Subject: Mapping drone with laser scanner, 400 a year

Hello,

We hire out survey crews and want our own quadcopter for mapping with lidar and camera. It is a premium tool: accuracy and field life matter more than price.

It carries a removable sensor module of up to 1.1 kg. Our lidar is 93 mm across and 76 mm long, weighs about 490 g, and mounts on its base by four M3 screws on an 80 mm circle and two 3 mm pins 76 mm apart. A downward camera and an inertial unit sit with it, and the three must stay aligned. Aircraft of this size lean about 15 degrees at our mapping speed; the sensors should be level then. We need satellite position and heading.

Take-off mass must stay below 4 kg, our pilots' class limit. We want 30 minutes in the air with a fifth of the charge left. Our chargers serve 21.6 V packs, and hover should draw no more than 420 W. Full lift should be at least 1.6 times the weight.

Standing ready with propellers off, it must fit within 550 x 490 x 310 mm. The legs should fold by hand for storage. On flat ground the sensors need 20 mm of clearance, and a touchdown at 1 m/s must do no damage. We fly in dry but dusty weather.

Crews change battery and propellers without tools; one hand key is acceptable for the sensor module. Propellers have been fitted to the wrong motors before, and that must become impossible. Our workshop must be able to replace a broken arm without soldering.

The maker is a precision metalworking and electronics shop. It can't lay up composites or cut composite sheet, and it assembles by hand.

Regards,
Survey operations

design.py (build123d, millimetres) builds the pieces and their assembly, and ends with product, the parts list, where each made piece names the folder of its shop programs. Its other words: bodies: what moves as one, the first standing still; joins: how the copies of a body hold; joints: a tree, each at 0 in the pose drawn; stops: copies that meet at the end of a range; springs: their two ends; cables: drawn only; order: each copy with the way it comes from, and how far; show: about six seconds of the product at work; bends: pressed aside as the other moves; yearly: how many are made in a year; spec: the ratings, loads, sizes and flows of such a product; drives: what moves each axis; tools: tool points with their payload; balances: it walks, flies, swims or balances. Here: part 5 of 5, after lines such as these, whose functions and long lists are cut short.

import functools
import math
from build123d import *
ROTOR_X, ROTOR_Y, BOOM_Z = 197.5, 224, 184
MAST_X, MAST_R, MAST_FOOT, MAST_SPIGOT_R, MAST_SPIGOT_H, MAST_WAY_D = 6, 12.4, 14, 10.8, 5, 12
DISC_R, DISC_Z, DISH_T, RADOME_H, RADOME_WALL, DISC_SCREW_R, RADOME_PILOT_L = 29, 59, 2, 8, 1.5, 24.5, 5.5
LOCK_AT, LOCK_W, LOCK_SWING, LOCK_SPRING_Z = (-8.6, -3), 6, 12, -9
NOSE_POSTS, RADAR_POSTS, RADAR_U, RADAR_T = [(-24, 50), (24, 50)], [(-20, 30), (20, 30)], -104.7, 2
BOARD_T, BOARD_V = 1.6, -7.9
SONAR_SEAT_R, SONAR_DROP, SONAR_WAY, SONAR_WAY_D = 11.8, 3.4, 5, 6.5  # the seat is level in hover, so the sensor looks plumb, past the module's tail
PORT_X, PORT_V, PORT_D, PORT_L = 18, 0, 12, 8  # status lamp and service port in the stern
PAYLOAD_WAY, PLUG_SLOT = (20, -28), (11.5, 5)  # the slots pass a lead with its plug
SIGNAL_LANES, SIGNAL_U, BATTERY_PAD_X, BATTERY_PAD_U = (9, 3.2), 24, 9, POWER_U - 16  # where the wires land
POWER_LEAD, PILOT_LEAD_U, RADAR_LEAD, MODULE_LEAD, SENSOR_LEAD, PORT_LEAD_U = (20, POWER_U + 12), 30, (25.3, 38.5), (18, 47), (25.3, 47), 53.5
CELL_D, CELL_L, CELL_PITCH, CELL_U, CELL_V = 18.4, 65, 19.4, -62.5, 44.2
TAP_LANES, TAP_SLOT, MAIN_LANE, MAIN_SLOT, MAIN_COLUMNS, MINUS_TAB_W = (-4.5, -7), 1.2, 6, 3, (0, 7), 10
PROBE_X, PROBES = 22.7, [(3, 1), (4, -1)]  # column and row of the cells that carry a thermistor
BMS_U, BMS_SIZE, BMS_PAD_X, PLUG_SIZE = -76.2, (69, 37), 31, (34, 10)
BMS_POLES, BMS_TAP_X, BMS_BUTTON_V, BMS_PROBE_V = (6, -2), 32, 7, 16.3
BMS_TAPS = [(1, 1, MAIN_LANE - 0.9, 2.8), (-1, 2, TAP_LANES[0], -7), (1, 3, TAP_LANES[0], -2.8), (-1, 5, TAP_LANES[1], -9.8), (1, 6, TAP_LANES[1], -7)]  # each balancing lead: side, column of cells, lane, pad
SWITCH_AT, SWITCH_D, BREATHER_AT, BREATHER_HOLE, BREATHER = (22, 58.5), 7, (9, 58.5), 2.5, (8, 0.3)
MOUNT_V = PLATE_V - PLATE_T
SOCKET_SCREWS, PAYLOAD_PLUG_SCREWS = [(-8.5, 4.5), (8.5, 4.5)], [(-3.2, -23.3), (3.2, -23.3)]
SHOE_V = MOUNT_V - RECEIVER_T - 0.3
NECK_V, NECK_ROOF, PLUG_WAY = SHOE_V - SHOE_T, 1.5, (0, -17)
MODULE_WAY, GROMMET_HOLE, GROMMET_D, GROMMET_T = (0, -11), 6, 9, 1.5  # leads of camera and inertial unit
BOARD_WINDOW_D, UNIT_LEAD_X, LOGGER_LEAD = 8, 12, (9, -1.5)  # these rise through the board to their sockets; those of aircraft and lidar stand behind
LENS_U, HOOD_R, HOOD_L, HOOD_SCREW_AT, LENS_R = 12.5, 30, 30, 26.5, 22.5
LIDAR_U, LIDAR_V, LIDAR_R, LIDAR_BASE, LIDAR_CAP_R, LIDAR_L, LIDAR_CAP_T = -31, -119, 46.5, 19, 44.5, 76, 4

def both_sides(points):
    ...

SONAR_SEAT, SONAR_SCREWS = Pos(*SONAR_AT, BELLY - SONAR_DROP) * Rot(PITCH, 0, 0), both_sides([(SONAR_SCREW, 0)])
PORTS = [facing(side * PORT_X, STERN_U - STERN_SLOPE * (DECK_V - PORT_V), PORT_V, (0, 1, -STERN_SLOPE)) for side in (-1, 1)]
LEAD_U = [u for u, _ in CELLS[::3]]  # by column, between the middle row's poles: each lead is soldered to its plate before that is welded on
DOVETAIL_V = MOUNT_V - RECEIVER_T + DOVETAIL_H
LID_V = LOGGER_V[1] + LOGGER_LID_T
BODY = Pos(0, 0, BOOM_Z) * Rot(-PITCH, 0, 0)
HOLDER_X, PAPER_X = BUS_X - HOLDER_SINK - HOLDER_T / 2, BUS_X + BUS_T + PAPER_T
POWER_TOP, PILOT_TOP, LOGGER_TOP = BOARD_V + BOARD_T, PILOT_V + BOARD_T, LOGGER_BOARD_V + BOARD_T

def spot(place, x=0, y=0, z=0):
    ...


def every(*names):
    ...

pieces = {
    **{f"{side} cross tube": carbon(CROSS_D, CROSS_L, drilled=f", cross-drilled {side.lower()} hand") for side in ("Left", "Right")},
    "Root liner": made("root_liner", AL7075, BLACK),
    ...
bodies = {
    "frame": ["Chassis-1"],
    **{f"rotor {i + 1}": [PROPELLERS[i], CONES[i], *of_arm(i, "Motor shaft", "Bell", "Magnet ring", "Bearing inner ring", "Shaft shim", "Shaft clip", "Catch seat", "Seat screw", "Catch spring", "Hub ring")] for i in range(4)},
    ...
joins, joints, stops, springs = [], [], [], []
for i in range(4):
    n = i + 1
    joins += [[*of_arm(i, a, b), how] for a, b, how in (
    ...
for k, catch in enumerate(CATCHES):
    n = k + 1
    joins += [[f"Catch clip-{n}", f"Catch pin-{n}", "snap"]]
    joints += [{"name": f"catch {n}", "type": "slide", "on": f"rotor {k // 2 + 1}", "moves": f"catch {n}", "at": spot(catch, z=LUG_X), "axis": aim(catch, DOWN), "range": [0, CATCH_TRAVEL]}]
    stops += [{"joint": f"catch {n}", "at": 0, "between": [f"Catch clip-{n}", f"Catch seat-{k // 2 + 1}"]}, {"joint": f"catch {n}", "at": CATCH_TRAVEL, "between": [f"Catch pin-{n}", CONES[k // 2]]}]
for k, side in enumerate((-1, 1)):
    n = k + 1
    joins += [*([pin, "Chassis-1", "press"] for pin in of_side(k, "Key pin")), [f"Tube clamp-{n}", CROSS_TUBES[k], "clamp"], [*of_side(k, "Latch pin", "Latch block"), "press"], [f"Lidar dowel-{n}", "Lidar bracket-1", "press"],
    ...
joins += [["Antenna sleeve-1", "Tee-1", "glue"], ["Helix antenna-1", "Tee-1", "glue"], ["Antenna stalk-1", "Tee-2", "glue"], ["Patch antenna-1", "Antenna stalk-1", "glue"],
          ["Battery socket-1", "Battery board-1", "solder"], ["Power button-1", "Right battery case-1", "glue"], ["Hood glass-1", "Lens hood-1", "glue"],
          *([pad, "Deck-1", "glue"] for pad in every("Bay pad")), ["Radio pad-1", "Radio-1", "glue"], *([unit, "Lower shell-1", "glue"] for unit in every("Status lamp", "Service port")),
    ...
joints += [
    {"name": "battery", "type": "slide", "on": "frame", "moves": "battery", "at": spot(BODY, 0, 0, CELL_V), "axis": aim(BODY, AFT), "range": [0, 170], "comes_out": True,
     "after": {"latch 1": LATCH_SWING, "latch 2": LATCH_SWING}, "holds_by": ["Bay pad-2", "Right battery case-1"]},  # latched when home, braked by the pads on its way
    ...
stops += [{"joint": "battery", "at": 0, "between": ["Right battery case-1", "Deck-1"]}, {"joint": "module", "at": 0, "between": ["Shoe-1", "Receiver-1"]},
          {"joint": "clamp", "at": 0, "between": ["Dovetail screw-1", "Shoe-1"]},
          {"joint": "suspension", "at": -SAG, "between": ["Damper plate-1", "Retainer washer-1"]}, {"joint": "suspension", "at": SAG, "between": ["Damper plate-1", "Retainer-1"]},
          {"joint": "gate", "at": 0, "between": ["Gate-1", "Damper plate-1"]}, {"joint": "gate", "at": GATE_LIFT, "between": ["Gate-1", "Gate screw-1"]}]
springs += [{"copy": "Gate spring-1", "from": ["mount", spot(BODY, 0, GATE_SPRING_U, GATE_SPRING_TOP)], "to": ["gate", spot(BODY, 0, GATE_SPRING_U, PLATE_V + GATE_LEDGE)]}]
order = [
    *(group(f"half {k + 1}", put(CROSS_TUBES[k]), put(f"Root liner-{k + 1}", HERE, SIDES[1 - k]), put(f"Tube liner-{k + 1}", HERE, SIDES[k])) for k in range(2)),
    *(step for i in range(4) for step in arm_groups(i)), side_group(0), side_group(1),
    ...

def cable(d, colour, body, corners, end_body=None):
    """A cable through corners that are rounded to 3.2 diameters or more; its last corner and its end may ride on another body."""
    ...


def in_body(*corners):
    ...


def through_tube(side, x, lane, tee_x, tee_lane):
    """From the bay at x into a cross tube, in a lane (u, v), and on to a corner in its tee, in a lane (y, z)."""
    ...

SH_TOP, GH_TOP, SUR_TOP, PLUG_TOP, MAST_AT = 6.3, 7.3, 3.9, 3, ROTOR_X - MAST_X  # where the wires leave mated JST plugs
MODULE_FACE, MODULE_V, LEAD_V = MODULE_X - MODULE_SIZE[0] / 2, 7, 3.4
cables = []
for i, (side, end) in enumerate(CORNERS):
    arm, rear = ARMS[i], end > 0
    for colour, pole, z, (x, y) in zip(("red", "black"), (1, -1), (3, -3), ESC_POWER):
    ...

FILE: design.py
for side, x, u, top in ((-1, -8, 23, MAST_FOOT + MAST_SPIGOT_H - 6), (1, -4.5, 27, DISC_Z + DISH_T)):
    cables += [cable(1.8, "brown", "frame", [*in_body((-MODULE_FACE, u, MODULE_V), (x, u, MODULE_V)), *through_tube(side, x, (2.2, 6.9), MAST_AT, (-0.6, 5.6)), [side * MAST_AT, -0.6, BOOM_Z + top]])]
BMS_BACK, PILOT_PLUG, TAP_X, MAIN_X = BMS_U + BOARD_T, PILOT_TOP + SH_TOP, PAPER_X + TAP_SLOT / 2, PAPER_X + MAIN_SLOT / 2
MINUS_U, PLUS_U = (LEAD_U[column] for column in MAIN_COLUMNS)
cables += [
    cable(1.4, "grey", "frame", [*in_body((*SENSOR_LEAD, PILOT_TOP + SUR_TOP), (*SENSOR_LEAD, LEAD_V), (6.1, 38, LEAD_V)), *through_tube(1, 6.1, (7.5, 1.5), MAST_AT, (1.4, 5.4)), [MAST_AT, 1.4, BOOM_Z + DISC_Z + DISH_T]]),
    *(cable(3.5, colour, "frame", in_body((x, -92, CELL_V - 5), (x, -92, 14), (x, BATTERY_PAD_U, POWER_TOP + 3), (x, BATTERY_PAD_U, POWER_TOP))) for colour, x in (("red", BATTERY_PAD_X), ("black", -BATTERY_PAD_X))),
    cable(1.8, "white", "frame", in_body((0, -92, CELL_V - 5), (0, -92, 16), (0, BATTERY_PAD_U - 1, POWER_TOP + SH_TOP + 2), (0, BATTERY_PAD_U - 1, POWER_TOP + SH_TOP))),
    cable(2.6, "grey", "frame", in_body((-POWER_LEAD[0], POWER_LEAD[1], POWER_TOP + GH_TOP), (-POWER_LEAD[0], POWER_LEAD[1], 10), (0, -22, 10), (0, PILOT_LEAD_U, 10), (0, PILOT_LEAD_U, PILOT_TOP + GH_TOP))),
    cable(1.8, "grey", "frame", in_body((13, RADAR_U + RADAR_T, 27), (13, -96, 27), (13, -96, 10.5), (9, -40, 10.5), (9, 20, 10.5), (*RADAR_LEAD, 10.5), (*RADAR_LEAD, PILOT_PLUG))),
    *(cable(1.8, "grey", "frame", in_body((x, u, PILOT_PLUG), (x, u, MODULE_V), (x, 33, MODULE_V), (math.copysign(MODULE_FACE, x), 33, MODULE_V))) for x, u in both_sides([MODULE_LEAD])),
    *(cable(1.4, "grey", "frame", [spot(BODY * port, z=-PORT_L), *in_body((x, 60.5, LEAD_V), (x, PORT_LEAD_U, LEAD_V), (x, PORT_LEAD_U, PILOT_PLUG))]) for port, x in zip(PORTS, (-PORT_X, PORT_X))),
    cable(1.4, "grey", "frame", [*(spot(BODY * SONAR_SEAT, 0, SONAR_WAY, z) for z in (0, 2.5)),
                                 *in_body((-SENSOR_LEAD[0], 60, LEAD_V), (-SENSOR_LEAD[0], SENSOR_LEAD[1], LEAD_V), (-SENSOR_LEAD[0], SENSOR_LEAD[1], PILOT_PLUG))]),
    cable(3, "black", "frame", in_body((*POWER_LEAD, POWER_TOP + GH_TOP), (*POWER_LEAD, 10.8), (*PAYLOAD_WAY, 10.8), (*PAYLOAD_WAY, -25), (0, SOCKET_SCREWS[0][1], -25), (0, SOCKET_SCREWS[0][1], MOUNT_V)), "mount"),
    cable(3, "black", "module", in_body((*PLUG_WAY, SHOE_V), (*PLUG_WAY, -50), (-LOGGER_LEAD[0], LOGGER_LEAD[1], LID_V), (-LOGGER_LEAD[0], LOGGER_LEAD[1], LOGGER_TOP + PLUG_TOP))),
    cable(3, "black", "module", in_body((0, -42, LIDAR_V + LIDAR_R), (0, -42, -53), (*LOGGER_LEAD, -53), (*LOGGER_LEAD, LOGGER_TOP + PLUG_TOP))),
    *(cable(1.7, "grey", "module", in_body((side, u, v), (side, MODULE_WAY[1], v), (side, MODULE_WAY[1], -61), (side * UNIT_LEAD_X, MODULE_WAY[1], -61), (side * UNIT_LEAD_X, MODULE_WAY[1], LOGGER_TOP + PLUG_TOP)))
      for side, u, v in ((-1, -2, -85), (1, LENS_U - 18, -104))),
    cable(2.8, "black", "battery", in_body((-MAIN_X, MINUS_U, CELL_V), (-MAIN_X, -70.5, CELL_V), (-BMS_PAD_X, BMS_BACK, CELL_V + BMS_POLES[1]))),
    cable(2.8, "red", "battery", in_body((-MAIN_X, PLUS_U, CELL_V), (-MAIN_X, PLUS_U - 16, CELL_V + MAIN_LANE), (-MAIN_X, -70.5, CELL_V + MAIN_LANE), (-BMS_PAD_X, BMS_BACK, CELL_V + BMS_POLES[0]))),
    *(cable(1, "white", "battery", in_body((side * TAP_X, LEAD_U[column], CELL_V), (side * TAP_X, LEAD_U[column] - 8, CELL_V + lane), (side * TAP_X, -68, CELL_V + lane),
                                          (side * BMS_TAP_X, BMS_BACK, CELL_V + pad))) for side, column, lane, pad in BMS_TAPS),
    *(cable(0.8, "yellow", "battery", in_body(*((PROBE_X, u, CELL_V + row * v) for u, v in ((CELL_U + column * CELL_PITCH - 4, 25.6), (CELL_U + column * CELL_PITCH - 10, 26.55), (-69, 26.55), (-73, 21), (BMS_BACK, BMS_PROBE_V)))))
      for column, row in PROBES),
    cable(1.6, "grey", "battery", in_body((SWITCH_AT[0] + 3.4, 90, SWITCH_AT[1] - 1), (MAIN_X - 0.4, 90, SWITCH_AT[1] - 3), (MAIN_X - 0.4, 78, CELL_V + MAIN_LANE + 0.6), (MAIN_X, -68, CELL_V + MAIN_LANE + 0.6),
                                          (BMS_TAP_X, BMS_BACK, CELL_V + BMS_BUTTON_V))),
]

SPIN = (1, -1, -1, 1)
product = {
    "name": "H-frame mapping quadcopter with lidar",
    "yearly": 400,
    "pieces": pieces, "bodies": bodies, "joins": joins, "joints": joints, "stops": stops, "springs": springs,
    "bends": [[damper, "Damper plate-1"] for damper in every("Damper")],
    # 380 rpm a volt gives 0.025 N m an ampere: 8 A rated, 13.5 A peak. Each rotor lifts 9.5 N at 4,800 rpm and 0.16 N m (hover), 17.9 N at 6,600 rpm and 0.30 N m
    "drives": [*({"joint": f"rotor {n}", "by": [f"Stator-{n}", f"Magnet ring-{n}"], "rated": 0.2, "peak": 0.34, "speed": 39600} for n in (1, 2, 3, 4)),
               {"joint": "lidar", "by": ["Lidar base-1", "Lidar head-1"], "rated": 0.02, "peak": 0.05, "speed": 7200}],
    "tools": [{"on": "Receiver-1", "at": spot(BODY, 0, -32, DOVETAIL_V), "payload_kg": 1.1}],
    "balances": True,
    # Rails
    #   21.6 V (18 to 25.2), 19 A in hover, 50 A peak: cells > bus plates > battery board (two 25 A fuses side by side, output switch in the plus, shunt in the unbroken minus, cell monitor,
    #     two thermistors on the cells) > blade connector, whose seventh way must be grounded by aircraft or charger before the switch closes > 14 AWG pair > power board
    #   21.6 V, 13.5 A peak each: power board (a 30 A fuse and an XT30 a side) > 18 AWG pair in tube and boom > speed controller (30 A bridge on 188 uF of polymer capacitors; its shunt limits it to 14 A, its thermistor
    #     to 100 C) > three phase leads > stator; no brake, no encoder
    #   12 V 3 A: converter and 3 A fuse on the power board > slack lead and floating connector > logger board > lidar and camera; nothing of the aircraft's hangs on it
    #   5 V 3 A: converter on the power board > flight controller (3.3 V on it) > GNSS receiver, radio, radar, ground sensor, compass, status lamp; another on the logger board > inertial unit
    # Signals: flight controller > a pair to each speed controller, with a resistor in both cores so that no motor current returns that way, and a lead to the compass in the disc antenna; a coax from each antenna to the receiver, whose pulse goes with the slack lead
    #   to the logger; a coax from the radio to the aerial in each rear leg. The logger keeps the lidar's points on its card, the camera its frames on its own
    # Stop: the controllers need an arming command and coast when the signal ends; the battery's button opens the output switch and cuts all drives
    # State: the button's ring shows the pack's charge and that its output is live; the stern lamp and its buzzer show arming, fix, recording and faults; the USB port beside it reads the flight log
    "cables": cables,
    "order": order,
    "show": [{"move": {**{f"lock {n}": LOCK_SWING for n in (1, 2, 3, 4)}}, "seconds": 0.2}, {"move": {f"leg {n}": 90 for n in (1, 2, 3, 4)}, "seconds": 0.8},
             {"move": {f"leg {n}": 0 for n in (1, 2, 3, 4)}, "seconds": 0.8}, {"move": {f"lock {n}": 0 for n in (1, 2, 3, 4)}, "seconds": 0.2},
             *({"move": {**{f"rotor {i + 1}": way * 360 * turns for i, way in enumerate(SPIN)}, "lidar": 180 * turns, "suspension": sag}, "seconds": 1.3, "steady": True}
               for turns, sag in ((2, -1.5), (6, 1.5), (10, 0)))],
    "spec": {"grams": 3600, "volts": 21.6, "watts": 420},
}
